**Kick-off: control transformer for machine cabinets**

Builders of machine control cabinets need an isolated low-voltage supply for contactors, relays and lamps. We will design an open, dry, single-phase control transformer for them, at 3,000 a year.

**Electrical**
- Supply: 220, 230, 240, 460 or 480 V, 50 or 60 Hz, set on site with a screwdriver and no extra parts.
- Output: 100 or 110 V, and 18-0-18 V. The two circuits may share a conductor. Total 1,100 VA continuous, 11 A at most from any output.
- Output drop from no load to full load: 5% or less.
- Supply to output: 2.5 kV for one minute, with at least 8 mm creepage in the coil.
- Live terminals to bare metal: at least 5 mm through air.
- Fast interference on the supply must be kept out of the control circuits.

**Cabinet**
- Air up to 40 °C, no fan. Heat given off: 90 W at most.
- Room: 200 wide, 175 deep, 200 mm high, with our own internal wiring included.
- One fitter lifts it into place: 18 kg at most.
- The plate may lie flat or stand upright. It is drilled for M8 screws in two rows. Holes in a row are 114 mm apart; the rows are 100 to 120 mm apart, depending on the cabinet.
- Cabinet wires end in M4 ring or fork lugs up to 9 mm wide, tightened to 1.2 N m. One earth wire with an M4 lug must earth all our bare metal.
- The cabinet supplies fuses, an output breaker, the switch and touch protection.

**Making it**
We are a transformer works. Winding hours are our tightest resource, and any new tool must also serve other ratings in the range.

# The design

**What the load asks for**

Full load is 1,100 VA: 11 A at 100 V, 10 A at 110 V. The worst case is 220 V in and 100 V out, where both currents are highest. Flux is worst at 50 Hz. The mechanical case is an upright plate, with the whole weight hanging off the feet.

**One coil or two**

A two-leg core with a coil on each leg cools well, but its yokes carry the full flux. With a 56 mm leg and a 94 mm window it stands 94 + 2 × 56 = 206 mm high, over the limit before terminals are added. A shorter window would fit, but there would still be two coils to wind. I choose a shell core: one coil on a 56 mm centre leg, with 28 mm outer legs and yokes that each carry half the flux. The core is 168 × 150, stacked 72 deep.

At 220 V on 187 turns each turn sees 1.18 V. The peak flux density is 1.18 / (4.44 × 50 × 0.056 × 0.072 × 0.96) = 1.37 T. At a cooler 1.1 T the stack grows by 18 mm and the iron by 2.6 kg, which takes the mass to 18.4 kg. So I stay at 1.37 T.

The sheets are 0.5 mm M400-50A, stamped as E and I shapes and laced in threes from alternate ends. That makes 48 layers to handle instead of 144, and each layer still bridges its neighbour's joint.

**Five supply voltages on six screws**

Two equal supply windings, in parallel for 240 V and in series for 480 V, would use all the copper at both voltages. With 220 and 230 V taps in each they need eight poles, and links to move. I put two sections in series instead: 204 turns of 1.45 mm wire up to 240 V, then 204 turns of 1.06 mm wire up to 480 V. The fitter moves one wire. The price is that the outer section idles on the lower voltages.

The output winding has 129 turns of 2.24 mm wire. The 18-0-18 V part comes first, and the 100 and 110 V taps count from its end, which is the shared conductor. It has 4% more turns than the plain ratio, to make up the drop under load.

On the worst taps the output copper loses 88 × 0.306 m × 0.0233 / 3.94 × 11² = 19 W. The supply copper loses 187 × 0.374 m × 0.0233 / 1.65 × 5.3² = 28 W. Together that is 47 W, or 4.3% of 1,100 VA.

**Keeping 480 V away from the control wiring**

The output winding lies inside and the supply winding outside. Between them are two 0.6 mm paper barriers with a copper foil screen. The screen has its own terminal, E, for the installer to earth. Its ends lap with film between them, because a closed ring would be a shorted turn.

The barriers run the coil's full 91.4 mm, while the copper stops 5 mm short at each end. Creepage over a barrier's edge is therefore 10 mm between turns, and 9 mm at a taped lead joint, which stands 1 mm higher. The screen's earthed tab comes up to the barriers' top edge, so there it is 5 mm from the turns on either side.

A moulded bobbin would need a tool for each stack depth in the range. I use a wound pressboard former, 1.5 mm thick, with 0.3 mm of play on each side of the leg. Two pressboard wedges take up the stack. Pressboard boards, 1 mm thick, separate the coil's ends from the yokes.

**Clamping without closing a turn**

Separate feet and a separate terminal rail would mean more pieces. Instead, two identical frames of 2 mm DC01 steel clamp the core. Each has a foot, a top flange for a terminal block and side lips for stiffness. One die pierces, collars, taps and blanks them, and they are then bent and zinc plated.

Four M6 × 90 bolts pass through the yokes. Bolts that joined both frames would enclose part of the flux and carry current. Paper sleeves in the core and a glass-epoxy washer under each head prevent that.

The bolts therefore cannot carry earth. A 9 × 1 mm steel strap does so, running under the core and outside its flux. It is held on a stud in each frame and welded to the lower sheets of every layer. That alone would leave the sheets that enter from above earthed only by touch. So a weld bead across the middle of the upper yoke, where it encloses no net flux, ties them to the front frame. The frame's zinc is ground off there first, and the rating label sits to one side of the bead. The cabinet's earth wire goes to an M4 screw in the front flange.

Each foot has two slots 10 mm wide for M8 screws, 114 mm apart, and a notch between them for the earth strap. On an upright plate, with the rows one above the other and more than 100 mm apart, open slots would leave only the grip of the screws to stop the feet from sliding. So the slots are closed at both ends, which suit rows 100 and 120 mm apart. The foot is 36 mm deep, which leaves 7 mm of steel beyond them.

On an upright plate, 155 N at 80 mm gives 12.4 N m, which pulls 103 N on a row at 120 mm spacing. The lever from screw to web is 22 mm. If only 40 mm of foot works beside each screw, the stress is 103 × 22 / (80 × 2² / 6) = 42 MPa, against at least 140 MPa yield.

**Terminals over a hot coil**

Six poles serve the supply: 0, 220, 230, 240, 460 and 480 V. Six serve the output: E, 18, 0, 18/0, 100 and 110 V. So one block design is used twice. It is phenolic, which does not soften under screw pressure in this heat, and is moulded round six brass links. Coil leads take the outer screws and cabinet wires the inner ones.

At 12 mm pitch the barriers leave at least 9.4 mm for a 9 mm lug. The links are 1.5 mm thick with collars drawn down, giving 2.8 mm of M4 thread, or four turns. The nearest live metal to the frame is the tip of an inner screw. It stays 5.6 mm away with nothing under its clamp, and over 6 mm with a lug there.

**Bought parts**

Bolts, nuts, washers, studs, terminal screws with captive clamps, crimp lugs and silicone sleeving are all standard.

**Order of assembly**

1. Wind the output winding on the former with its margins and leads.
2. Add barrier, screen, barrier, both supply sections and the wrap.
3. Lay on the end boards, lace the core and drive the wedges.
4. Fit sleeves, frames and bolts. Screw on the earth strap and weld it, then lay the upper weld.
5. Dip in varnish and bake as one.
6. Fit the blocks and earth screw. Sleeve the leads, crimp on their lugs and screw them down.
7. Label and test.

**Check against the brief**

- Voltages: met, with a screw for each. 1,100 VA continuous: at most 3.2 A/mm² in the windings, but the heat run must confirm it.
- Drop: met, 4.3% by calculation on the worst taps, against 5%.
- Heat, 90 W at most: not shown yet. I estimate 29 W in the iron, 76 W in all. At the steel grade's limit the iron gives about 35 W and the total is 82 W. The 8 W left must cover stamping and welding, which the sum omits, so the iron loss must be measured before release; over 90 W, the steel needs a better grade.
- Size: met, at 178 wide, 157 deep over the leads and 180 mm high, in 200 × 175 × 200 mm.
- Mass: met, 15.8 kg against 18 kg.
- Creepage in the coil: met, 9 mm at the worst place, against 8 mm. Air clearance: met, 5.6 mm against 5 mm.
- M8 pattern: met, 114 mm by 100 to 120 mm. M4 lugs: met, 9 mm in a 9.4 mm gap. Tightening to 1.2 N m: not shown, the links' threads and their hold in the block need a torque test.
- Tools that serve other ratings: met. The laminations, frames, links and blocks do not depend on the stack depth. The end boards and the earth strap do, and tools of their own would serve one rating only. So both are cut and notched, and the strap bent, on general tools with movable stops, which takes longer.
- Winding hours: not shown. One coil has 537 turns, and the first must be timed.
- 2.5 kV, interference and earth bond: to be tested.
- Continuous running in 40 °C air: not shown until the heat run. I estimate a winding rise of up to 72 K, and about 72 × 82 / 76 = 78 K at 82 W. Class E insulation, good for 75 K, would miss that by 3 K. So all the coil's insulation is class F, good for 100 K: polyester-imide enamel and varnish, and aramid paper and pressboard. It costs more. The rise is only an estimate, so the first unit needs a heat run on the worst taps before release.

**Weak spots**

- There is no thermal cut-out, and 11 A breakers would let the two outputs draw 11 × (100 + 36) = 1,496 VA together. This stays open: the coil needs a cut-out, or the buyer must be asked for a supply breaker.
- At the former's corners the coil's outline leaves 21.9 mm for an estimated 21.7 mm of wire and paper. Loose winding would use up the 1 mm gap to the outer legs. A trial coil must settle this; if it binds, the layer paper must be thinner.
- The front leads bend tightly over the coil's end, to a 7 mm radius that must be checked with the wire's maker.
- On an upright plate the transformer needs a prop while its screws go in. With the rows one above the other, loose screws could let it drop up to 12 mm before the ends of the slots catch it. The buyer must be asked for a ledge on the plate; without one, the feet need keyholes.
- With rows 100 mm apart, the top flange reaches over the mounting screws, so they need a spanner from the side.
- The varnished coil cannot be repaired.

design.py (build123d, millimetres) builds the pieces and their assembly, and ends with product, the parts list, where each made piece names the folder of its shop programs. Its other words: joins: how the copies of a body hold; order: each copy with the way it comes from, and how far; part_of: the larger machine; in_place: wound, tied or threaded where it sits; yearly: how many are made in a year; spec: the ratings, loads, sizes and flows of such a product; tools: tool points with their payload; harnesses: wires and cables with their ends, holds and runs, cut to length.

FILE: design.py
"""Single-phase control transformer, 1.1 kVA: 220-480 V in, 100-110 V and 18-0-18 V out."""
from math import atan2, degrees, radians, sqrt, tan

from build123d import *


# Core: E and I laminations, reversed after every third sheet
CORE_W, CORE_H, STACK, SHEET = 168, 150, 72, 0.5
LEG = CORE_W / 6
TONGUE, WINDOW_H = 2 * LEG, CORE_H - 2 * LEG
PACKET = 3 * SHEET  # the sheets are laced in threes
LAYERS = round(STACK / PACKET)
BOLT_Y, BOLT_RISE = (CORE_W - LEG) / 2, (CORE_H - LEG) / 2
BOLT_HOLE = 8  # takes the sleeve

# Frames
FRAME_T, BEND_R, FRAME_H = 2, 1, 156
CORE_Z = FRAME_T + CORE_H / 2
CORE_TOP, FACE = CORE_Z + CORE_H / 2, STACK / 2 + FRAME_T
FOOT, FOOT_R = 36, 3
SLOT_W, SLOT_PITCH, SLOT_X, SLOT_RUN = 10, 114, 14, 10  # closed slots for M8 screws in the cabinet's plate, in rows 100 to 120 apart
SHELF, SHELF_R = 14, 5
SIDE_Y, SIDE_LIP, SIDE_H, SIDE_R, RELIEF_R = 89, 7, 140, 2, 1
OPENING_W, OPENING_H, OPENING_R = 120, 104, 3
TAP_X = 8.5
FIX_Y, SPARE_Y = 44.5, 72  # M4 holes in the top flange: the inner pair for the block, the outer pair for a longer block or the earth screw
TAP_Y = (-SPARE_Y, -FIX_Y, FIX_Y, SPARE_Y)
TAP_COLLAR_H = 1.2  # drawn down under each of these holes, for 4.5 turns of thread

# Earth strap: passes under the core, outside its flux, from a stud in one frame to a stud in the other
STRAP_W, STRAP_T, STRAP_R, STRAP_H, FORK_W = 9, 1, 1, 18, 4.3
STUD_Z, STUD_L, PASSAGE_H, PASSAGE_R = 15, 10, 6, 1

# Coil: rectangular on the former, round at its ends outside
BOARD_T, WEDGE_T, END_PLAY = 1, 2, 0.6  # sheets are laced in until the wedges drive tight; drawn size on size
FORMER_T, FORMER_R, FORMER_PLAY = 1.5, 4, 0.3  # the bore is 0.6 over the tongue, as on an EI bobbin
COIL_H, COIL_X, COIL_R = WINDOW_H - 2 * BOARD_T - END_PLAY, 74, 51
FORMER_X, FORMER_Y = STACK / 2 + WEDGE_T + FORMER_T, TONGUE / 2 + FORMER_PLAY + FORMER_T
MARGIN = 5  # paper beyond the copper at each end, for 10 of creepage
COPPER_H = COIL_H - 2 * MARGIN
# Thickness in the window, from the former outward; the layers lie tight at the corners and bow between them
BUILD = {"secondary": 11.3, "inner barrier": 0.6, "screen": 0.3, "outer barrier": 0.6, "inner primary": 7.6, "outer primary": 4.3, "wrap": 0.5}
COIL_Y = FORMER_Y + sum(BUILD.values())
LAP_L, TAB_W, TAB_T = 10, 6, 0.2  # the foil's insulated lap, and the flat copper tab that leads out from it
LEAF_T, LEAF_H = 0.5, 1  # edges of the layer paper above the packing, drawn thicker than the paper
BOARD_L, BOARD_EAR = 92, 6
WEDGE_W, WEDGE_L = 48, 96
WEDGE_TAPER, WEDGE_TIP = 15, 0.8
SLEEVE_D, SLEEVE_BORE, SLEEVE_L = 7.6, 6.3, STACK + 2 * FRAME_T - 1

# Windings: 1.37 T at 50 Hz and 3.3 A/mm2 at most. Each is drawn as the room it fills; its taps are in volts from its start
# On the worst taps, 220 V in and 100 V out, the copper loses 47 W and the iron 29 W, and the windings rise by 72 K at most
# Insulation is class F, for a rise of 100 K: polyester-imide enamel and varnish, aramid paper and pressboard, and polyimide film in the screen's lap
# The cabinet holds time-lag fuses in the supply, 4 A at 480 V or 8 A at 240 V, and a breaker set to the tap's rated current in the output
VA, HZ, TURNS_PER_VOLT, LOAD_ALLOWANCE = 1100, 50, 0.85, 1.04
WINDINGS = {"secondary": {"wire": 2.24, "layers": 4, "amps": 11, "taps": {"18A": 0, "CT": 18, "18B": 36, "100V": 136, "110V": 146}},
            "inner primary": {"wire": 1.45, "layers": 4, "amps": 5.3, "taps": {"0V": 0, "220V": 220, "230V": 230, "240V": 240}},  # AWG 15
            "outer primary": {"wire": 1.06, "layers": 3, "amps": 2.55, "taps": {"240V": 0, "460V": 220, "480V": 240}}}

# Terminal blocks: M4 screws for JIS C 2805 ring lugs up to 9 wide; the inner rows are the installer's
POLES, PITCH, ROW = 6, 12, 9
BLOCK_X = STACK / 2 + TAP_X
BLOCK_W, BLOCK_L, FLOOR, DRAFT, EDGE_R = 30, 97, 10.5, 1, 1.5
NICK_L, NICK_W, NICK_DEPTH = 1.5, 1.6, 1.5
BARRIER_T, BARRIER_H, NOSE_H, NOSE_STEP = 2.6, 19.5, 18, 0.7
SPINE_W, SPINE_H = 8.4, 16.5
TOWER_L, TOWER_H, VALLEY_TOP, VALLEY_FOOT = 13.8, 24, 15.4, 11.2
SEAT_L, SEAT_H, FIX_SLOT = 10.5, 13, 4.4
HEX_R, HEX_Z = 4, 5.5
POCKET_DEPTH, HEX_DEPTH = 10, 6
LOW_POCKET = [(7, 2.5), (12.5, 2.5), (12.5, 10), (7, 10)]
SLOPED_POCKET = [(7, 13), (12.5, 13), (12.5, 21.5), (9.5, 21.5)]
STEPPED_POCKET = [(-12.5, 13), (-7.5, 13), (-7.5, 17), (-9, 17.5), (-10, 21.5), (-12.5, 21.5)]
NOTCH_X, NOTCH_L, NOTCH_Z = 10, 2.5, 20.5
WELL_D = 5
CORING_W, CORING_H = 9, 7.5  # blind, under the middle of each link
LINK_L, LINK_W, LINK_T, LINK_R, LINK_Z, LINK_COLLAR_H, KEY_D = 26, 9, 1.5, 2, 10, 1.3, 3  # moulded in
CLAMP_W, CLAMP_T, CLAMP_HOLE, CORNER_R = 8.5, 1, 3.7, 1
GROOVE_R, GROOVE_Y = 0.4, 3  # under the wire clamp, to keep a bare wire beside the screw
LUG_W, LUG_T, LUG_HOLE, LUG_NECK = 8.5, 0.8, 4.3, 7.8  # JIS C 2805 R2-4
BARREL_D, BARREL_BORE, BARREL_L = 4.1, 2.3, 4.8
STRIP_W, STRIP_L, STRIP_T, CHANNEL_W = 7, 71, 0.5, 7.4
LINK_TOP = FRAME_H + LINK_Z + LINK_T
POLE_Y = [(POLES - 1) * PITCH / 2 - k * PITCH for k in range(POLES)]

# Leads: side, pole, net, winding, sleeve. 18B is also the 0 V of the 100 and 110 V taps; the installer earths E, the screen's pole
FRONT_LEADS = [(-1, 0, "E", "screen", "Far sleeve"), (-1, 1, "18A", "secondary", "Long sleeve"), (-1, 2, "CT", "secondary", "Long sleeve"),
               (-1, 3, "18B", "secondary", "Long sleeve"), (-1, 4, "100V", "secondary", "Short sleeve"), (-1, 5, "110V", "secondary", "Short sleeve")]
REAR_LEADS = [(1, 0, "0V", "inner primary", "Far sleeve"), (1, 1, "220V", "inner primary", "Rear sleeve"), (1, 2, "230V", "inner primary", "Rear sleeve"),
              (1, 3, "240V", "inner primary", "Rear sleeve"), (1, 3, "240V", "outer primary", "Rear sleeve"),
              (1, 4, "460V", "outer primary", "Rear sleeve"), (1, 5, "480V", "outer primary", "Rear sleeve")]
LEAD_L = {"Far sleeve": 66, "Long sleeve": 86, "Short sleeve": 78, "Rear sleeve": 58}  # free length of the wire in each
LEAD_MM2 = {"screen": 1.25, "secondary": 2, "inner primary": 1.25, "outer primary": 1.25}
SERIES_SHIFT = {"inner primary": 1.5, "outer primary": -1.5}  # side by side into the 240 V lug, which puts the two in series
FRONT_Y, START_Y = [27 - 10 * k for k in range(POLES)], 31  # the primary starts just outside the barriers
EXIT_Y = {-1: FRONT_Y, 1: [START_Y, *FRONT_Y[1:]]}
EXIT_D, JOINT_H = 4.2, 1  # the holes in the packing, and how far a lead's taped joint stands over the turns
WAY_START, WAY_STEP = 12, 4  # points along a sleeve by which its wire is led

# Loose sleeves, flattened by their bends: from between the barriers, round these corners (x, z), down onto the layer that holds the tap
SLEEVING_W, SLEEVING_T, SLEEVING_X, LOOP_R = 9, 0.5, BLOCK_X + ROW + 4.6, (9, 9, 7)
LUG_Z, LOOP_END = LINK_TOP + BARREL_D / 2, CORE_Z + COIL_H / 2
LOOPS = {"Far sleeve": [(76, LUG_Z), (72, 136), (54, 132)], "Long sleeve": [(76.5, LUG_Z), (76, 125.5), (42, 131.5)],
         "Short sleeve": [(76.5, LUG_Z), (75, 125), (49.5, 132)], "Rear sleeve": [(75.5, LUG_Z), (75.5, 145), (67.5, 131)]}

# Labels
LABEL_T = 0.2
LABEL_SIZE, LABEL_AT = (25, 49), (-4.5, 34.5)  # beside the upper weld, which runs along y = 0
TAG_SIZE, TAG_AT = (18.5, 7), (0.5, -76.5)
SEAL_D, SEAL_AT = 10.5, (-25, -71.5)

# Fasteners
M4, M4_PITCH, M6, BOLT_L, TERMINAL_SCREW_L, EARTH_SCREW_L, FIXING_SCREW_L = 4, 0.7, 6, 90, 8, 10, 20
HEX_AF, BOLT_HEAD_H, NUT_H, CHAMFER = 10, 4, 5.2, 0.6
LOCK_NUT, TOOTHED_WASHER = (M4, 7, 3.2, 0.4), (8, 4.3, 0.5)  # at the earth points
WASHER_D, WASHER_BORE, WASHER_T = 12, 6.4, 1.6
SPRING_T, FIBRE_T = 0.5, 1.5  # under all four heads; the glass fibre keeps bolts and frames from closing a turn
SMALL_WASHER = (9, 4.3, 0.8)
PAN_D, PAN_H, PAN_R, COLLAR_D, COLLAR_T = 7, 2.6, 1.6, 7.2, 1
CROSS_L, CROSS_W, CROSS_DEPTH = 4.2, 1, 1.8
NECK_D, NECK_L = 3.4, 1.2  # the terminal screw's thread is rolled after its wire clamp is on

UP, DOWN = (Align.CENTER, Align.CENTER, Align.MIN), (Align.CENTER, Align.CENTER, Align.MAX)


def make_e_packet():
    with BuildPart() as part:
        with BuildSketch():
            Rectangle(CORE_W, CORE_H - LEG, align=(Align.CENTER, Align.MIN))
            with Locations((0, CORE_H / 2)), GridLocations(TONGUE + LEG, 0, 2, 1):
                Rectangle(LEG, WINDOW_H, mode=Mode.SUBTRACT)
            with Locations((-BOLT_Y, LEG / 2), (BOLT_Y, LEG / 2)):
                Circle(BOLT_HOLE / 2, mode=Mode.SUBTRACT)
        extrude(amount=PACKET)
    return part.part


def make_i_packet():
    with BuildPart() as part:
        with BuildSketch():
            Rectangle(CORE_W, LEG, align=(Align.CENTER, Align.MIN))
            with Locations((-BOLT_Y, LEG / 2), (BOLT_Y, LEG / 2)):
                Circle(BOLT_HOLE / 2, mode=Mode.SUBTRACT)
        extrude(amount=PACKET)
    return part.part


def make_frame():
    """The web bears on the core at x = 0; foot and top flange point to -x, the side lips to +x."""
    with BuildPart() as part:
        with BuildSketch(Plane.XZ) as channel:
            Polygon((-FOOT, 0), (0, 0), (0, FRAME_H), (-SHELF, FRAME_H), (-SHELF, FRAME_H - FRAME_T),
                    (-FRAME_T, FRAME_H - FRAME_T), (-FRAME_T, FRAME_T), (-FOOT, FRAME_T), align=None)
            fillet(channel.vertices().group_by(Axis.X)[-2], BEND_R)
            fillet(channel.vertices().group_by(Axis.X)[-1], BEND_R + FRAME_T)
        extrude(amount=CORE_W / 2, both=True)
        fillet(part.edges().filter_by(Axis.Z).filter_by_position(Axis.X, -FOOT, -FOOT), FOOT_R)
        fillet(part.edges().filter_by(Axis.Z).filter_by_position(Axis.X, -SHELF, -SHELF), SHELF_R)
        with BuildSketch(Plane.XY.offset(CORE_Z)):
            with Locations((-FRAME_T, 0)):
                RectangleRounded(FOOT, 2 * SIDE_Y, BEND_R + FRAME_T, align=(Align.MIN, Align.CENTER))
            offset(amount=-FRAME_T, mode=Mode.SUBTRACT)
            split(bisect_by=Plane.YZ.offset(SIDE_LIP), keep=Keep.BOTTOM)
        extrude(amount=SIDE_H / 2, both=True)
        fillet(part.edges().filter_by(Axis.Y).group_by(Axis.X)[-1], SIDE_R)
        across = part.edges().filter_by(Axis.X).filter_by_position(Axis.Y, -CORE_W / 2, CORE_W / 2)
        fillet(across.filter_by_position(Axis.Z, CORE_Z - SIDE_H / 2, CORE_Z + SIDE_H / 2), RELIEF_R)
        with BuildSketch(Plane.YZ), Locations((0, CORE_Z)):
            RectangleRounded(OPENING_W, OPENING_H, OPENING_R)
            with GridLocations(2 * BOLT_Y, 2 * BOLT_RISE, 2, 2):
                Circle(BOLT_HOLE / 2)
        extrude(amount=-FRAME_T, mode=Mode.SUBTRACT)
        with BuildSketch(), Locations((-SLOT_X - SLOT_RUN / 2, 0)), GridLocations(0, SLOT_PITCH, 1, 2):
            SlotCenterToCenter(SLOT_RUN, SLOT_W)
        extrude(amount=FRAME_T, mode=Mode.SUBTRACT)
        with Locations(*[(-TAP_X, y, FRAME_H) for y in TAP_Y]):
            Cylinder((M4 + FRAME_T) / 2, FRAME_T + TAP_COLLAR_H, align=DOWN)
            Hole(M4 / 2, FRAME_T + TAP_COLLAR_H)
        # A notch in the middle of the foot runs on through the bend, to pass the earth strap
        with BuildSketch(Plane.YZ):
            RectangleRounded(SLOT_W, 2 * PASSAGE_H, PASSAGE_R)
            with Locations((0, STUD_Z)):
                Circle(M4 / 2)
        extrude(amount=-FOOT, mode=Mode.SUBTRACT)
    return part.part


def make_earth_strap():
    """The core's underside is at z = 0; the forks slide up onto the studs."""
    with BuildPart() as part:
        with BuildSketch(Plane.XZ) as profile:
            with Locations((0, -STRAP_T)):
                Rectangle(2 * (FACE + STRAP_T), STRAP_H + STRAP_T, align=UP[1:])
            Rectangle(2 * FACE, STRAP_H, align=UP[1:], mode=Mode.SUBTRACT)
            fillet(profile.vertices().group_by(Axis.Y)[1], STRAP_R)
            fillet(profile.vertices().group_by(Axis.Y)[0], STRAP_R + STRAP_T)
        extrude(amount=STRAP_W / 2, both=True)
        with BuildSketch(Plane.YZ), Locations((0, STRAP_H)):
            SlotCenterToCenter(2 * (STRAP_H + FRAME_T - STUD_Z), FORK_W, rotation=90)
        extrude(amount=FACE + STRAP_T, both=True, mode=Mode.SUBTRACT)
    return part.part


def span(first, last=None):
    """Where a run of the coil's layers begins and ends, measured from the former."""
    names, builds = list(BUILD), list(BUILD.values())
    return sum(builds[:names.index(first)]), sum(builds[:names.index(last or first) + 1])


def outline(build):
    """Half length, half width and corner radius of the coil at this build."""
    share = build / (COIL_Y - FORMER_Y)
    return FORMER_X + share * (COIL_X - FORMER_X), FORMER_Y + build, FORMER_R + share * (COIL_R - FORMER_R)


def turns(name):
    """The turn at which each tap of a winding is made; the secondary has extra turns for the drop under load."""
    rate = TURNS_PER_VOLT * (LOAD_ALLOWANCE if name == "secondary" else 1)
    return {net: round(volts * rate) for net, volts in WINDINGS[name]["taps"].items()}


def lead_exit(side, pole, net, winding, sleeve):
    """Where a lead leaves the top of the coil, under the end of its sleeve."""
    return side * LOOPS[sleeve][-1][0], EXIT_Y[side][pole] + (SERIES_SHIFT[winding] if net == "240V" else 0)


def band(inner, outer):
    """The coil's section between two builds."""
    with BuildSketch() as sketch:
        for build, mode in ((outer, Mode.ADD), (inner, Mode.SUBTRACT)):
            x, y, radius = outline(build)
            RectangleRounded(2 * x, 2 * y, radius, mode=mode)
    return sketch.sketch


def layer(name, height):
    with BuildPart() as part:
        extrude(band(*span(name)), amount=height / 2, both=True)
    return part.part


def make_former():
    with BuildPart() as part:
        with BuildSketch():
            RectangleRounded(2 * FORMER_X, 2 * FORMER_Y, FORMER_R)
            offset(amount=-FORMER_T, mode=Mode.SUBTRACT)
        extrude(amount=COIL_H / 2, both=True)
    return part.part


def make_secondary():
    return layer("secondary", COPPER_H)


def make_inner_barrier():
    return layer("inner barrier", COIL_H)


def make_screen():
    """One turn of foil. Its tab runs up between the barriers and is jointed to its wire inside the sleeve."""
    # Drawn, like the windings, as the room it fills; its ends lap with film between them, so that it is no shorted turn
    with BuildPart() as part:
        add(layer("screen", COPPER_H))
        with BuildSketch():
            add(band(*span("screen")))
            with Locations(lead_exit(*FRONT_LEADS[0])):
                Circle(TAB_W / 2, mode=Mode.INTERSECT)
        extrude(amount=COIL_H / 2)
    return part.part


def make_outer_barrier():
    return layer("outer barrier", COIL_H)


def make_inner_primary():
    return layer("inner primary", COPPER_H)


def make_outer_primary():
    return layer("outer primary", COPPER_H)


def make_wrap():
    return layer("wrap", COIL_H)


def margin(*names):
    """Packing beside the turns of these windings, with the edges of the layer paper standing out of it."""
    inner, outer = span(*names)
    layers = sum(WINDINGS[name]["layers"] for name in names)
    step = (outer - inner) / layers
    with BuildPart() as part:
        extrude(band(inner, outer), amount=MARGIN - LEAF_H)
        for k in range(1, layers + 1):
            extrude(band(inner + k * step - LEAF_T, inner + k * step), amount=MARGIN)
        extrude(band(inner, outer), amount=MARGIN, mode=Mode.INTERSECT)
    return part.part


def make_lower_secondary_margin():
    return mirror(margin("secondary"), Plane.XY)


def make_lower_primary_margin():
    return mirror(margin("inner primary", "outer primary"), Plane.XY)


def make_upper_secondary_margin():
    """The packing is left open where the leads come out."""
    with BuildPart() as part:
        add(margin("secondary"))
        with Locations(*[lead_exit(*row) for row in FRONT_LEADS[1:]]):
            Hole(EXIT_D / 2)
    return part.part


def make_upper_primary_margin():
    with BuildPart() as part:
        add(margin("inner primary", "outer primary"))
        with Locations(*[lead_exit(*row) for row in REAR_LEADS]):
            Hole(EXIT_D / 2)
    return part.part


def make_end_insulator():
    """Lies in the window between coil and yoke; its ears reach round the tongue and wedges."""
    with BuildPart() as part:
        with BuildSketch():
            with Locations((0, -BOARD_EAR)):
                Rectangle(BOARD_L, BOARD_EAR + LEG - FORMER_PLAY, align=(Align.CENTER, Align.MIN))
            with Locations((0, FORMER_PLAY)):
                Rectangle(STACK + 2 * (WEDGE_T + FORMER_PLAY), LEG, align=(Align.CENTER, Align.MAX), mode=Mode.SUBTRACT)
        extrude(amount=BOARD_T)
    return part.part


def wedge_profile():
    """Along the wedge and through it; the lower end is thinned on the side toward the former."""
    end = WEDGE_L / 2
    return [(-end, 0), (end, 0), (end, WEDGE_T), (WEDGE_TAPER - end, WEDGE_T), (-end, WEDGE_TIP)]


def make_wedge():
    with BuildPart() as part:
        with BuildSketch(Plane.YZ):
            Polygon(*wedge_profile(), align=None)
        extrude(amount=WEDGE_W / 2, both=True)
    return part.part


def ring(outside, bore, height):
    with BuildPart() as part:
        Cylinder(outside / 2, height, align=UP)
        Hole(bore / 2)
    return part.part


def make_bolt_sleeve():
    return ring(SLEEVE_D, SLEEVE_BORE, SLEEVE_L)


def end_cores():
    """The pockets, nut recess and screw slot in the block's -y end."""
    with BuildPart() as part:
        with BuildSketch(Plane.XZ.offset(BLOCK_L / 2)):
            for corners in (LOW_POCKET, [(-x, z) for x, z in reversed(LOW_POCKET)], SLOPED_POCKET, STEPPED_POCKET):
                Polygon(*corners, align=None)
        extrude(amount=-POCKET_DEPTH, taper=DRAFT)
        with BuildSketch(Plane.XZ.offset(BLOCK_L / 2)), Locations((0, HEX_Z)):
            RegularPolygon(HEX_R, 6)
        extrude(amount=-HEX_DEPTH, taper=DRAFT)
        with BuildSketch(), Locations((0, -FIX_Y)):
            Circle(FIX_SLOT / 2)
            mouth = BLOCK_L / 2 - FIX_Y
            Trapezoid(FIX_SLOT + 2 * mouth * tan(radians(DRAFT)), mouth, 90 - DRAFT, align=(Align.CENTER, Align.MAX))
        extrude(amount=SEAT_H)
    return part.part


def base_cores():
    """From below: the pins on which the links stand in the mould, and the pockets between them."""
    with BuildPart() as part:
        with BuildSketch(Plane.XY.offset(LINK_Z - LINK_COLLAR_H)), GridLocations(2 * ROW, PITCH, 2, POLES):
            Circle(WELL_D / 2)
        extrude(amount=LINK_COLLAR_H - LINK_Z, taper=-DRAFT)
        with BuildSketch(), GridLocations(0, PITCH, 1, POLES):
            RectangleRounded(CORING_W, CORING_W, CORNER_R)
        extrude(amount=CORING_H, taper=DRAFT)
    return part.part


def make_link(hole=M4):
    """Contact strip with two tapped collars; the block's spine is moulded over its middle and through the hole there."""
    with BuildPart() as part:
        with BuildSketch():
            RectangleRounded(LINK_L, LINK_W, LINK_R)
            Circle(KEY_D / 2, mode=Mode.SUBTRACT)
        extrude(amount=LINK_T)
        with GridLocations(2 * ROW, 0, 2, 1):
            Cylinder((M4 + LINK_T) / 2, LINK_COLLAR_H, align=DOWN)
            if hole:
                Hole(hole / 2)
    return part.part


def make_terminal_block():
    with BuildPart() as part:
        with BuildSketch():
            Rectangle(BLOCK_W, BLOCK_L)
        extrude(amount=FLOOR, taper=DRAFT)
        with BuildSketch(Plane.XY.offset(FLOOR)), GridLocations(BLOCK_W, PITCH, 2, POLES):
            Rectangle(2 * NICK_L, NICK_W)
        extrude(amount=-NICK_DEPTH, taper=DRAFT, mode=Mode.SUBTRACT)
        with BuildSketch():
            Rectangle(SPINE_W, POLES * PITCH)
        extrude(amount=SPINE_H, taper=DRAFT)
        with BuildSketch(), GridLocations(0, PITCH, 1, POLES - 1):
            Rectangle(BLOCK_W, BARRIER_T)
        extrude(amount=BARRIER_H, taper=DRAFT)
        with BuildSketch(), GridLocations(0, BLOCK_L - TOWER_L, 1, 2):
            Rectangle(BLOCK_W, TOWER_L)
        extrude(amount=TOWER_H, taper=DRAFT)
        fillet(part.edges().filter_by(Axis.Y).filter_by_position(Axis.Z, BARRIER_H - 1, TOWER_H + 1), EDGE_R)
        # Valleys between the towers
        with BuildSketch(Plane.XZ.offset(BLOCK_L / 2)):
            Polygon((-VALLEY_FOOT / 2, SPINE_H), (VALLEY_FOOT / 2, SPINE_H), (VALLEY_TOP / 2, TOWER_H), (-VALLEY_TOP / 2, TOWER_H), align=None)
        valley = extrude(amount=-TOWER_L, mode=Mode.SUBTRACT)
        mirror(valley, Plane.XZ, mode=Mode.SUBTRACT)
        # Channel for the marker strip: the barriers' noses stop beside it, not over it
        with BuildSketch(Plane.XZ):
            for width, height in ((CHANNEL_W, SPINE_H), (CHANNEL_W + 2 * NOSE_STEP, NOSE_H)):
                with Locations((0, height)):
                    Trapezoid(width, BARRIER_H - SPINE_H, 90 + DRAFT, align=(Align.CENTER, Align.MIN))
        extrude(amount=POLE_Y[0], both=True, mode=Mode.SUBTRACT)
        # Seats of the fixing screws
        with BuildSketch(Plane.XY.offset(SPINE_H)), GridLocations(0, BLOCK_L, 1, 2):
            Rectangle(VALLEY_FOOT, 2 * SEAT_L)
        extrude(amount=SEAT_H - SPINE_H, taper=DRAFT, mode=Mode.SUBTRACT)
        # Notches for a cover's pivots, open at the top
        with BuildSketch(Plane.XY.offset(TOWER_H)):
            Rectangle(2 * NOTCH_X, BLOCK_L - 2 * (TOWER_L - NOTCH_L))
        extrude(amount=NOTCH_Z - TOWER_H, taper=DRAFT, mode=Mode.SUBTRACT)
        with Locations(*[(0, y, LINK_Z) for y in POLE_Y]):
            add(make_link(hole=0), mode=Mode.SUBTRACT)
        add(base_cores(), mode=Mode.SUBTRACT)
        cores = end_cores()
        add(cores, mode=Mode.SUBTRACT)
        mirror(cores, Plane.XZ, mode=Mode.SUBTRACT)
    return part.part


def make_wire_clamp():
    """The terminal screw's square washer, captive on its neck."""
    with BuildPart() as part:
        with BuildSketch():
            RectangleRounded(CLAMP_W, CLAMP_W, CORNER_R)
            Circle(CLAMP_HOLE / 2, mode=Mode.SUBTRACT)
        extrude(amount=CLAMP_T)
        with BuildSketch(Plane.YZ), GridLocations(2 * GROOVE_Y, 0, 2, 1):
            Circle(GROOVE_R)
        extrude(amount=CLAMP_W / 2, both=True, mode=Mode.SUBTRACT)
    return part.part


def make_lug():
    """Crimp ring lug; its barrel points to +x."""
    with BuildPart() as part:
        with BuildSketch():
            Circle(LUG_W / 2)
            Rectangle(LUG_NECK + BARREL_L / 2, BARREL_D - LUG_T, align=(Align.MIN, Align.CENTER))
            Circle(LUG_HOLE / 2, mode=Mode.SUBTRACT)
        extrude(amount=LUG_T)
        with BuildSketch(Plane.YZ.offset(LUG_NECK)), Locations((0, BARREL_D / 2)):
            Circle(BARREL_D / 2)
            Circle(BARREL_BORE / 2, mode=Mode.SUBTRACT)
        extrude(amount=BARREL_L)
    return part.part


def loop(name):
    """A sleeve's centre line, measured from its mouth."""
    corners = [*LOOPS[name], (LOOPS[name][-1][0], LOOP_END)]
    with BuildLine(Plane.XZ) as path:
        FilletPolyline((0, 0), *[(x - SLEEVING_X, z - LUG_Z) for x, z in corners], radius=LOOP_R)
    return path.wire()


def make_lead_sleeve(name):
    """Its mouth covers all of the lug that stands out of the block, however the lug is turned; its other end stands on the coil."""
    with BuildPart() as part:
        with BuildSketch(Plane.YZ):
            SlotOverall(SLEEVING_W, BARREL_D + 2 * SLEEVING_T)
            offset(amount=-SLEEVING_T, mode=Mode.SUBTRACT)
        sweep(path=loop(name))
    return part.part


def card(length, width, thickness):
    with BuildPart() as part:
        Box(length, width, thickness, align=UP)
    return part.part


def make_marker_strip():
    return card(STRIP_W, STRIP_L, STRIP_T)


def make_rating_label():
    return card(*LABEL_SIZE, LABEL_T)


def make_tag():
    return card(*TAG_SIZE, LABEL_T)


def make_inspection_seal():
    with BuildPart() as part:
        Cylinder(SEAL_D / 2, LABEL_T, align=UP)
    return part.part


def hexagon(flats, height, bevel):
    with BuildPart() as part:
        Cylinder(flats / sqrt(3), height, align=UP)
        chamfer(part.edges().filter_by(GeomType.CIRCLE), bevel)
        with BuildSketch():
            RegularPolygon(flats / 2, 6, major_radius=False)
        extrude(amount=height, mode=Mode.INTERSECT)
    return part.part


def make_bolt():
    with BuildPart() as part:
        Cylinder(M6 / 2, BOLT_L, align=DOWN)
        chamfer(part.edges().sort_by(Axis.Z)[0], CHAMFER)
        add(hexagon(HEX_AF, BOLT_HEAD_H, CHAMFER))
    return part.part


def hex_nut(thread, flats, height, bevel):
    with BuildPart() as part:
        add(hexagon(flats, height, bevel))
        Hole(thread / 2)
    return part.part


def pan_screw(length, neck=0):
    """M4 pan head screw with a cross recess; the collar is its captive spring washer, and counts in its length."""
    with BuildPart() as part:
        with Locations((0, 0, COLLAR_T)):
            Cylinder(PAN_D / 2, PAN_H, align=UP)
        fillet(part.edges().sort_by(Axis.Z)[-1], PAN_R)
        Cylinder(COLLAR_D / 2, COLLAR_T, align=UP)
        Cylinder(M4 / 2, length - COLLAR_T, align=DOWN)
        if neck:
            with BuildSketch():
                Circle(M4)
                Circle(NECK_D / 2, mode=Mode.SUBTRACT)
            extrude(amount=-neck, mode=Mode.SUBTRACT)
        with BuildSketch(Plane.XY.offset(COLLAR_T + PAN_H)):
            Rectangle(CROSS_L, CROSS_W)
            Rectangle(CROSS_W, CROSS_L)
        extrude(amount=-CROSS_DEPTH, mode=Mode.SUBTRACT)
    return part.part


def make_earth_stud():
    with BuildPart() as part:
        Cylinder(M4 / 2, STUD_L, align=UP)
        chamfer(part.edges().sort_by(Axis.Z)[-1], LOCK_NUT[3])
    return part.part


def along_x(x, y, z, way=1):
    """A piece's z along the stack, its y upward."""
    return Location(Plane((x, y, z), x_dir=(0, way, 0), z_dir=(way, 0, 0)))


def in_stack(k, upright):
    """Layer k, with the lamination's back at the bottom or at the top."""
    return along_x(k * PACKET - STACK / 2, 0, CORE_Z) * Rot(0, 0, 0 if upright else 180) * Pos(0, -CORE_H / 2, 0)


def hung(side, pole):
    """A sleeve on its lug, swung about the barrel toward the place where its lead leaves the coil."""
    swing = degrees(atan2(EXIT_Y[side][pole] - POLE_Y[pole], LUG_Z - LOOP_END))
    return Pos(side * SLEEVING_X, POLE_Y[pole], LUG_Z) * Rot(swing, 0, 0) * Rot(0, 0, 90 - 90 * side)


CENTRE = Location((0, 0, CORE_Z))
COIL_TOP, COIL_BOTTOM = [CENTRE * Pos(0, 0, way * COPPER_H / 2) for way in (1, -1)]
BOLTS = [(y, CORE_Z + z) for z in (BOLT_RISE, -BOLT_RISE) for y in (-BOLT_Y, BOLT_Y)]
POLES_AT = [(side, y) for side in (-1, 1) for y in POLE_Y]
LUGS = [Pos(side * (BLOCK_X + ROW), y, LINK_TOP) * Rot(0, 0, 90 - 90 * side) for side, y in POLES_AT]
SCREWS = [(side * (BLOCK_X + row), y, LINK_TOP + lug) for row, lug in ((-ROW, 0), (ROW, LUG_T)) for side, y in POLES_AT]
FIXINGS = [(x, y, FRAME_H + SEAT_H) for x in (-BLOCK_X, BLOCK_X) for y in (-FIX_Y, FIX_Y)]
EARTH = (-BLOCK_X, SPARE_Y, FRAME_H)  # for the cabinet's earth lug alone; its toothed washer bites through the varnish

if __name__ == "__main__":
    e_packet, i_packet, frame, board, wedge = make_e_packet(), make_i_packet(), make_frame(), make_end_insulator(), make_wedge()
    block, link, lug, clamp, strip = make_terminal_block(), make_link(), make_lug(), make_wire_clamp(), make_marker_strip()
    bolt, nut, lock_nut, sleeve = make_bolt(), hex_nut(M6, HEX_AF, NUT_H, CHAMFER), hex_nut(*LOCK_NUT), make_bolt_sleeve()
    washer, spring, fibre = (ring(WASHER_D, WASHER_BORE, t) for t in (WASHER_T, SPRING_T, FIBRE_T))
    terminal_screw, fixing_screw, small_washer = pan_screw(TERMINAL_SCREW_L, NECK_L), pan_screw(FIXING_SCREW_L), ring(*SMALL_WASHER)
    stud, toothed_washer = make_earth_stud(), ring(*TOOTHED_WASHER)
    far_sleeve, long_sleeve, short_sleeve, rear_sleeve = map(make_lead_sleeve, LOOPS)
    assembly = Compound(children=[
        *[Rot(0, 0, turn) * Pos(-STACK / 2, 0, 0) * frame for turn in (0, 180)],  # Frame
        *[in_stack(k, k % 2 == 0) * e_packet for k in range(LAYERS)],  # E packet
        *[in_stack(k, k % 2 == 1) * i_packet for k in range(LAYERS)],  # I packet
        CENTRE * make_former(),  # Former-1
        CENTRE * make_secondary(),  # Secondary-1
        CENTRE * make_inner_barrier(),  # Inner barrier-1
        CENTRE * make_screen(),  # Screen-1
        CENTRE * make_outer_barrier(),  # Outer barrier-1
        CENTRE * make_inner_primary(),  # Inner primary-1
        CENTRE * make_outer_primary(),  # Outer primary-1
        CENTRE * make_wrap(),  # Wrap-1
        COIL_TOP * make_upper_secondary_margin(),  # Upper secondary margin-1
        COIL_TOP * make_upper_primary_margin(),  # Upper primary margin-1
        COIL_BOTTOM * make_lower_secondary_margin(),  # Lower secondary margin-1
        COIL_BOTTOM * make_lower_primary_margin(),  # Lower primary margin-1
        *[end * Rot(0, 0, turn) * Pos(0, TONGUE / 2, MARGIN) * board for end in (COIL_TOP, COIL_BOTTOM * Rot(180, 0, 0)) for turn in (0, 180)],  # End insulator
        *[along_x(way * STACK / 2, 0, CORE_Z, way) * wedge for way in (-1, 1)],  # Wedge
        *[along_x(-SLEEVE_L / 2, y, z) * sleeve for y, z in BOLTS],  # Bolt sleeve
        *[along_x(FACE, y, z) * fibre for y, z in BOLTS],  # Fibre washer
        *[along_x(x, y, z, way) * washer for x, way in ((FACE + FIBRE_T, 1), (-FACE, -1)) for y, z in BOLTS],  # Washer
        *[along_x(FACE + FIBRE_T + WASHER_T, y, z) * spring for y, z in BOLTS],  # Spring washer
        *[along_x(FACE + FIBRE_T + WASHER_T + SPRING_T, y, z) * bolt for y, z in BOLTS],  # Bolt
        *[along_x(-FACE - WASHER_T, y, z, -1) * nut for y, z in BOLTS],  # Nut
        Pos(0, 0, FRAME_T) * make_earth_strap(),  # Earth strap-1
        *[along_x(way * STACK / 2, 0, STUD_Z, way) * stud for way in (-1, 1)],  # Earth stud
        *[place * toothed_washer for place in (*[along_x(way * (FACE + STRAP_T), 0, STUD_Z, way) for way in (-1, 1)], Pos(EARTH))],  # Toothed washer
        *[along_x(way * (FACE + STRAP_T + TOOTHED_WASHER[2]), 0, STUD_Z, way) * lock_nut for way in (-1, 1)],  # Lock nut
        *[Pos(x, 0, FRAME_H) * block for x in (-BLOCK_X, BLOCK_X)],  # Terminal block
        *[Pos(side * BLOCK_X, y, FRAME_H + LINK_Z) * link for side, y in POLES_AT],  # Link
        *[place * lug for place in LUGS],  # Lug
        *[hung(side, 0) * far_sleeve for side in (-1, 1)],  # Far sleeve
        *[hung(-1, pole) * long_sleeve for pole in (1, 2, 3)],  # Long sleeve
        *[hung(-1, pole) * short_sleeve for pole in (4, 5)],  # Short sleeve
        *[hung(1, pole) * rear_sleeve for pole in range(1, POLES)],  # Rear sleeve
        *[Pos(at) * clamp for at in SCREWS],  # Wire clamp
        *[Pos(at) * Pos(0, 0, CLAMP_T) * terminal_screw for at in SCREWS],  # Terminal screw
        *[Pos(at) * small_washer for at in FIXINGS],  # Small washer
        *[Pos(at) * Pos(0, 0, SMALL_WASHER[2]) * fixing_screw for at in FIXINGS],  # Fixing screw
        Pos(EARTH) * Pos(0, 0, TOOTHED_WASHER[2]) * pan_screw(EARTH_SCREW_L),  # Earth screw-1
        *[Pos(x, 0, FRAME_H + SPINE_H) * strip for x in (-BLOCK_X, BLOCK_X)],  # Marker strip
        Pos(*LABEL_AT, CORE_TOP) * make_rating_label(),  # Rating label-1
        Pos(*TAG_AT, CORE_TOP) * make_tag(),  # Tag-1
        Pos(*SEAL_AT, CORE_TOP) * make_inspection_seal(),  # Inspection seal-1
    ])


def made(name, material, finish, **more):
    return {name: {"folder": name.lower().replace(" ", "_"), "material": material, "finish": finish, **more}}


def copies(name, last, first=1, step=1):
    return [f"{name}-{k}" for k in range(first, last + 1, step)]


def tapped(x, y, top, length):
    return {"male": False, "d": M4, "pitch": M4_PITCH, "from": [x, y, top], "to": [x, y, top - length]}


def screw(length, washers="spring washer", neck=0):
    return {"bought": f"JIS B 1188 cross recess pan head screw M4x{length} with captive {washers}", "material": "steel", "finish": YELLOW_ZINC,
            "threads": [{"male": True, "d": M4, "pitch": M4_PITCH, "from": [0, 0, -neck], "to": [0, 0, COLLAR_T - length]}]}


def lead(side, pole, net, winding, sleeve):
    """A wire from its taped joint in the coil, through its sleeve, to the lug that is crimped on it, under an outer screw."""
    x, y = lead_exit(side, pole, net, winding, sleeve)
    k, shift = POLES_AT.index((side, POLE_Y[pole])) + 1, y - EXIT_Y[side][pole]
    tab = MARGIN if winding == "screen" else 0
    path = hung(side, pole) * Pos(0, side * shift, 0) * loop(sleeve)
    way = [[round(v, 1) for v in path @ (along / path.length)] for along in range(int(path.length - tab), WAY_START, -WAY_STEP)]
    coil = {"on": f"{winding.capitalize()}-1", "by": "lead", "at": [x, y, CORE_Z + COPPER_H / 2 + tab + JOINT_H], "out": [0, 0, 1]}
    lug = {"on": f"Link-{k}", "drawn": f"Lug-{k}", "by": "ring M4", "fitted_in_place": True,
           "at": [side * (BLOCK_X + ROW + LUG_NECK + BARREL_L), POLE_Y[pole] + shift, LUG_Z], "out": [side, 0, 0]}
    amps = WINDINGS[winding]["amps"] if winding in WINDINGS else 0
    return {"name": f"{net} {winding} lead", "after": f"{sleeve}-1", "ends": {"coil": coil, "lug": lug},
            "runs": [{"via": ["coil", LEAD_L[sleeve] - tab, *way, "lug"], "dressed": True}],
            "wires": [[net, "coil.1", "lug.1", f"{LEAD_MM2[winding]} mm2 silicone 600 V black", amps]]}


YELLOW_ZINC, BROWN, ENAMEL = "#b5ad6a zinc steel", "#5a3518 plastic", "#80401c plastic"
TERMINAL_SCREW = screw(TERMINAL_SCREW_L, "spring washer and square wire clamp", NECK_L)
COIL = ["Former-1", "Secondary-1", "Inner barrier-1", "Screen-1", "Outer barrier-1", "Inner primary-1", "Outer primary-1", "Wrap-1"]
UPPER_SHEETS = [f"{'I' if k % 2 else 'E'} packet-{k}" for k in range(1, LAYERS + 1)]  # those that enter from above

product = {
    "name": "Single-phase control transformer, 1.1 kVA",
    "yearly": 3000,
    "part_of": "machine control cabinet",
    "spec": {"volts": 480, "amps": 2.45, "watts": VA, "hz": HZ, "ka": 0.09, "bil_kv": 4, "watts_lost": 76, "cooling": "AN", "ip": 0,
             "size": [None, 2 * SIDE_Y, FRAME_H + TOWER_H], "grams": 15800,
             "mates": [["Frame-1", f"holes {SLOT_PITCH}"], ["Frame-2", f"holes {SLOT_PITCH}"], ["Link-1", "M4"], ["Link-7", "M4"]],
             "swap": {"pull": [0, 0, 1], "grip": "Frame-1", "live": False, "tools": True}},
    "pieces": {
        **made("Frame", "steel DC01", YELLOW_ZINC, threads=[tapped(-TAP_X, y, FRAME_H, FRAME_T + TAP_COLLAR_H) for y in TAP_Y]),
        **made("Earth strap", "steel DC01", "#3a3c36 plastic"),
        **made("E packet", "electrical steel M400-50A", "#3a3c36 plastic"),
        **made("I packet", "electrical steel M400-50A", "#3a3c36 plastic"),
        **made("Former", "insulation winding", BROWN),
        **made("Secondary", "copper winding", ENAMEL),
        **made("Inner barrier", "insulation winding", BROWN),
        **made("Screen", "copper winding", "copper"),
        **made("Outer barrier", "insulation winding", BROWN),
        **made("Inner primary", "copper winding", ENAMEL),
        **made("Outer primary", "copper winding", ENAMEL),
        **made("Wrap", "insulation winding", "#b98a48 plastic"),
        **made("Upper secondary margin", "insulation winding", BROWN),
        **made("Upper primary margin", "insulation winding", BROWN),
        **made("Lower secondary margin", "insulation winding", BROWN),
        **made("Lower primary margin", "insulation winding", BROWN),
        **made("End insulator", "aramid pressboard", "#7a5428 plastic"),
        **made("Wedge", "laminated aramid pressboard", "#7a5428 plastic"),
        **made("Bolt sleeve", "insulation winding", BROWN),
        **made("Terminal block", "bakelite", "black plastic"),
        **made("Link", "brass C260", "nickel", threads=[tapped(x, 0, LINK_T, LINK_T + LINK_COLLAR_H) for x in (-ROW, ROW)]),
        **made("Marker strip", "polyester film", "white plastic"),
        **made("Rating label", "polyester film", "#e8e4b0 plastic"),
        **made("Tag", "polyester film", "#e0d020 plastic"),
        **made("Inspection seal", "polyester film", "#b8a860 plastic"),
        "Bolt": {"bought": f"ISO4017 M6x{BOLT_L}", "finish": YELLOW_ZINC},
        "Nut": {"bought": "ISO4032 M6", "finish": YELLOW_ZINC},
        "Washer": {"bought": "ISO7089 M6", "finish": YELLOW_ZINC},
        "Spring washer": {"bought": "DIN137 M6", "finish": YELLOW_ZINC},
        "Fibre washer": {"bought": "glass-epoxy insulating washer 6.4 x 12 x 1.5", "material": "G10 laminate", "finish": BROWN},
        "Small washer": {"bought": "ISO7089 M4", "finish": YELLOW_ZINC},
        "Lock nut": {"bought": "ISO4032 M4", "finish": YELLOW_ZINC},
        "Earth stud": {"bought": f"STUD M4x{STUD_L}", "finish": YELLOW_ZINC},
        "Toothed washer": {"bought": "DIN 6798 A serrated lock washer M4", "material": "spring steel", "finish": YELLOW_ZINC},
        "Lug": {"bought": "JIS C 2805 crimp ring lug R2-4", "material": "copper", "finish": "tin"},
        **{name: {"bought": f"silicone sleeving 6.5 x {SLEEVING_T}, {loop(name).length:.0f} long", "material": "silicone", "finish": "black rubber"} for name in LOOPS},
        "Terminal screw": TERMINAL_SCREW,
        "Wire clamp": {**TERMINAL_SCREW, "threads": []},
        "Earth screw": screw(EARTH_SCREW_L),
        "Fixing screw": screw(FIXING_SCREW_L),
    },
    "joins": [
        *[[a, b, "glue"] for a, b in zip(COIL, COIL[1:])],
        *[[f"{end} secondary margin-1", "Secondary-1", "glue"] for end in ("Upper", "Lower")],
        *[[f"{end} primary margin-1", "Inner primary-1", "glue"] for end in ("Upper", "Lower")],
        *[[name, "Former-1", "glue"] for name in copies("Wedge", 2) + copies("End insulator", 4)],
        *[[f"Earth stud-{k}", f"Frame-{k}", "press"] for k in (1, 2)],
        *[["Earth strap-1", name, "weld"] for name in copies("E packet", LAYERS, 1, 2) + copies("I packet", LAYERS, 2, 2)],
        # The upper weld is one bead, from the front frame across the middle of the upper yoke
        *[[a, b, "weld"] for a, b in zip(["Frame-1", *UPPER_SHEETS], UPPER_SHEETS)],
        *[[f"Terminal block-{1 + k // POLES}", name, "overmould"] for k, name in enumerate(copies("Link", 2 * POLES))],
        *[[f"Marker strip-{k}", f"Terminal block-{k}", "glue"] for k in (1, 2)],
        # Each label is stuck across the edges of many packets; one near its middle is named
        *[[name, f"E packet-{round((x + STACK / 2) / PACKET / 2) * 2}", "glue"]
          for name, (x, _) in (("Rating label-1", LABEL_AT), ("Tag-1", TAG_AT), ("Inspection seal-1", SEAL_AT))],
    ],
    # The leads are jointed in during winding, then sleeved, and their lugs crimped on last; here sleeves and leads follow the lugs
    "harnesses": [lead(*row) for row in FRONT_LEADS + REAR_LEADS],
    "order": [
        # Margins and layer paper are wound in with each layer of wire; here they follow their winding
        {"put": ["Former-1"]},
        {"put": ["Secondary-1"], "in_place": "wound"},
        {"put": ["Upper secondary margin-1", "Lower secondary margin-1"], "in_place": "wound"},
        *[{"put": [name], "in_place": "wound"} for name in COIL[2:7]],
        {"put": ["Upper primary margin-1", "Lower primary margin-1"], "in_place": "wound"},
        {"put": ["Wrap-1"], "in_place": "wound"},
        {"put": copies("End insulator", 2), "from": [0, 0, 1], "travel": 10},
        {"put": copies("End insulator", 4, 3), "from": [0, 0, -1], "travel": 10},
        # The packets are laced one after another from alternate ends; here those of each end go in together
        {"put": copies("E packet", LAYERS, 1, 2), "from": [0, 0, -1], "travel": CORE_H},
        {"put": copies("E packet", LAYERS, 2, 2), "from": [0, 0, 1], "travel": CORE_H},
        {"put": copies("I packet", LAYERS, 1, 2), "from": [0, 0, 1], "travel": LEG + 5},
        {"put": copies("I packet", LAYERS, 2, 2), "from": [0, 0, -1], "travel": LEG + 5},
        {"put": copies("Wedge", 2), "from": [0, 0, 1], "travel": CORE_H},
        {"put": copies("Bolt sleeve", 4), "from": [1, 0, 0], "travel": BOLT_L},
        *[step for k, way in ((1, -1), (2, 1)) for step in (
            {"group": f"frame {k}", "steps": [{"put": [f"Frame-{k}"]}, {"put": [f"Earth stud-{k}"], "from": [-way, 0, 0], "travel": 20}]},
            {"put": [f"@frame {k}"], "from": [way, 0, 0], "travel": 50})],
        *[{"put": names, "from": [1, 0, 0], "travel": 40} for names in (copies("Fibre washer", 4), copies("Washer", 4), copies("Spring washer", 4))],
        {"put": copies("Bolt", 4), "from": [1, 0, 0], "travel": BOLT_L + 40},
        *[{"put": names, "from": [-1, 0, 0], "travel": 40} for names in (copies("Washer", 8, 5), copies("Nut", 4))],
        {"put": ["Earth strap-1"], "from": [0, 0, -1], "travel": 30},
        *[{"put": [f"{name}-{k}"], "from": [way, 0, 0], "travel": 40} for k, way in ((1, -1), (2, 1)) for name in ("Toothed washer", "Lock nut")],
        *[step for k in (1, 2) for step in (
            {"group": f"block {k}", "steps": [{"put": copies("Link", k * POLES, (k - 1) * POLES + 1)},
                                              {"put": [f"Terminal block-{k}"], "from": [0, 0, 1], "travel": 30}]},
            {"put": [f"@block {k}"], "from": [0, 0, 1], "travel": 40})],
        *[{"put": names, "from": [0, 0, 1], "travel": 40} for names in (
            copies("Small washer", 4) + ["Toothed washer-3"], copies("Fixing screw", 4) + ["Earth screw-1"], copies("Lug", 12))],
        {"put": copies("Far sleeve", 2) + copies("Long sleeve", 3) + copies("Short sleeve", 2) + copies("Rear sleeve", 5), "in_place": "threaded"},
        *[{"put": names, "from": [0, 0, 1], "travel": 40} for names in (
            copies("Terminal screw", 24) + copies("Wire clamp", 24), copies("Marker strip", 2), ["Rating label-1", "Tag-1", "Inspection seal-1"])],
    ],
}
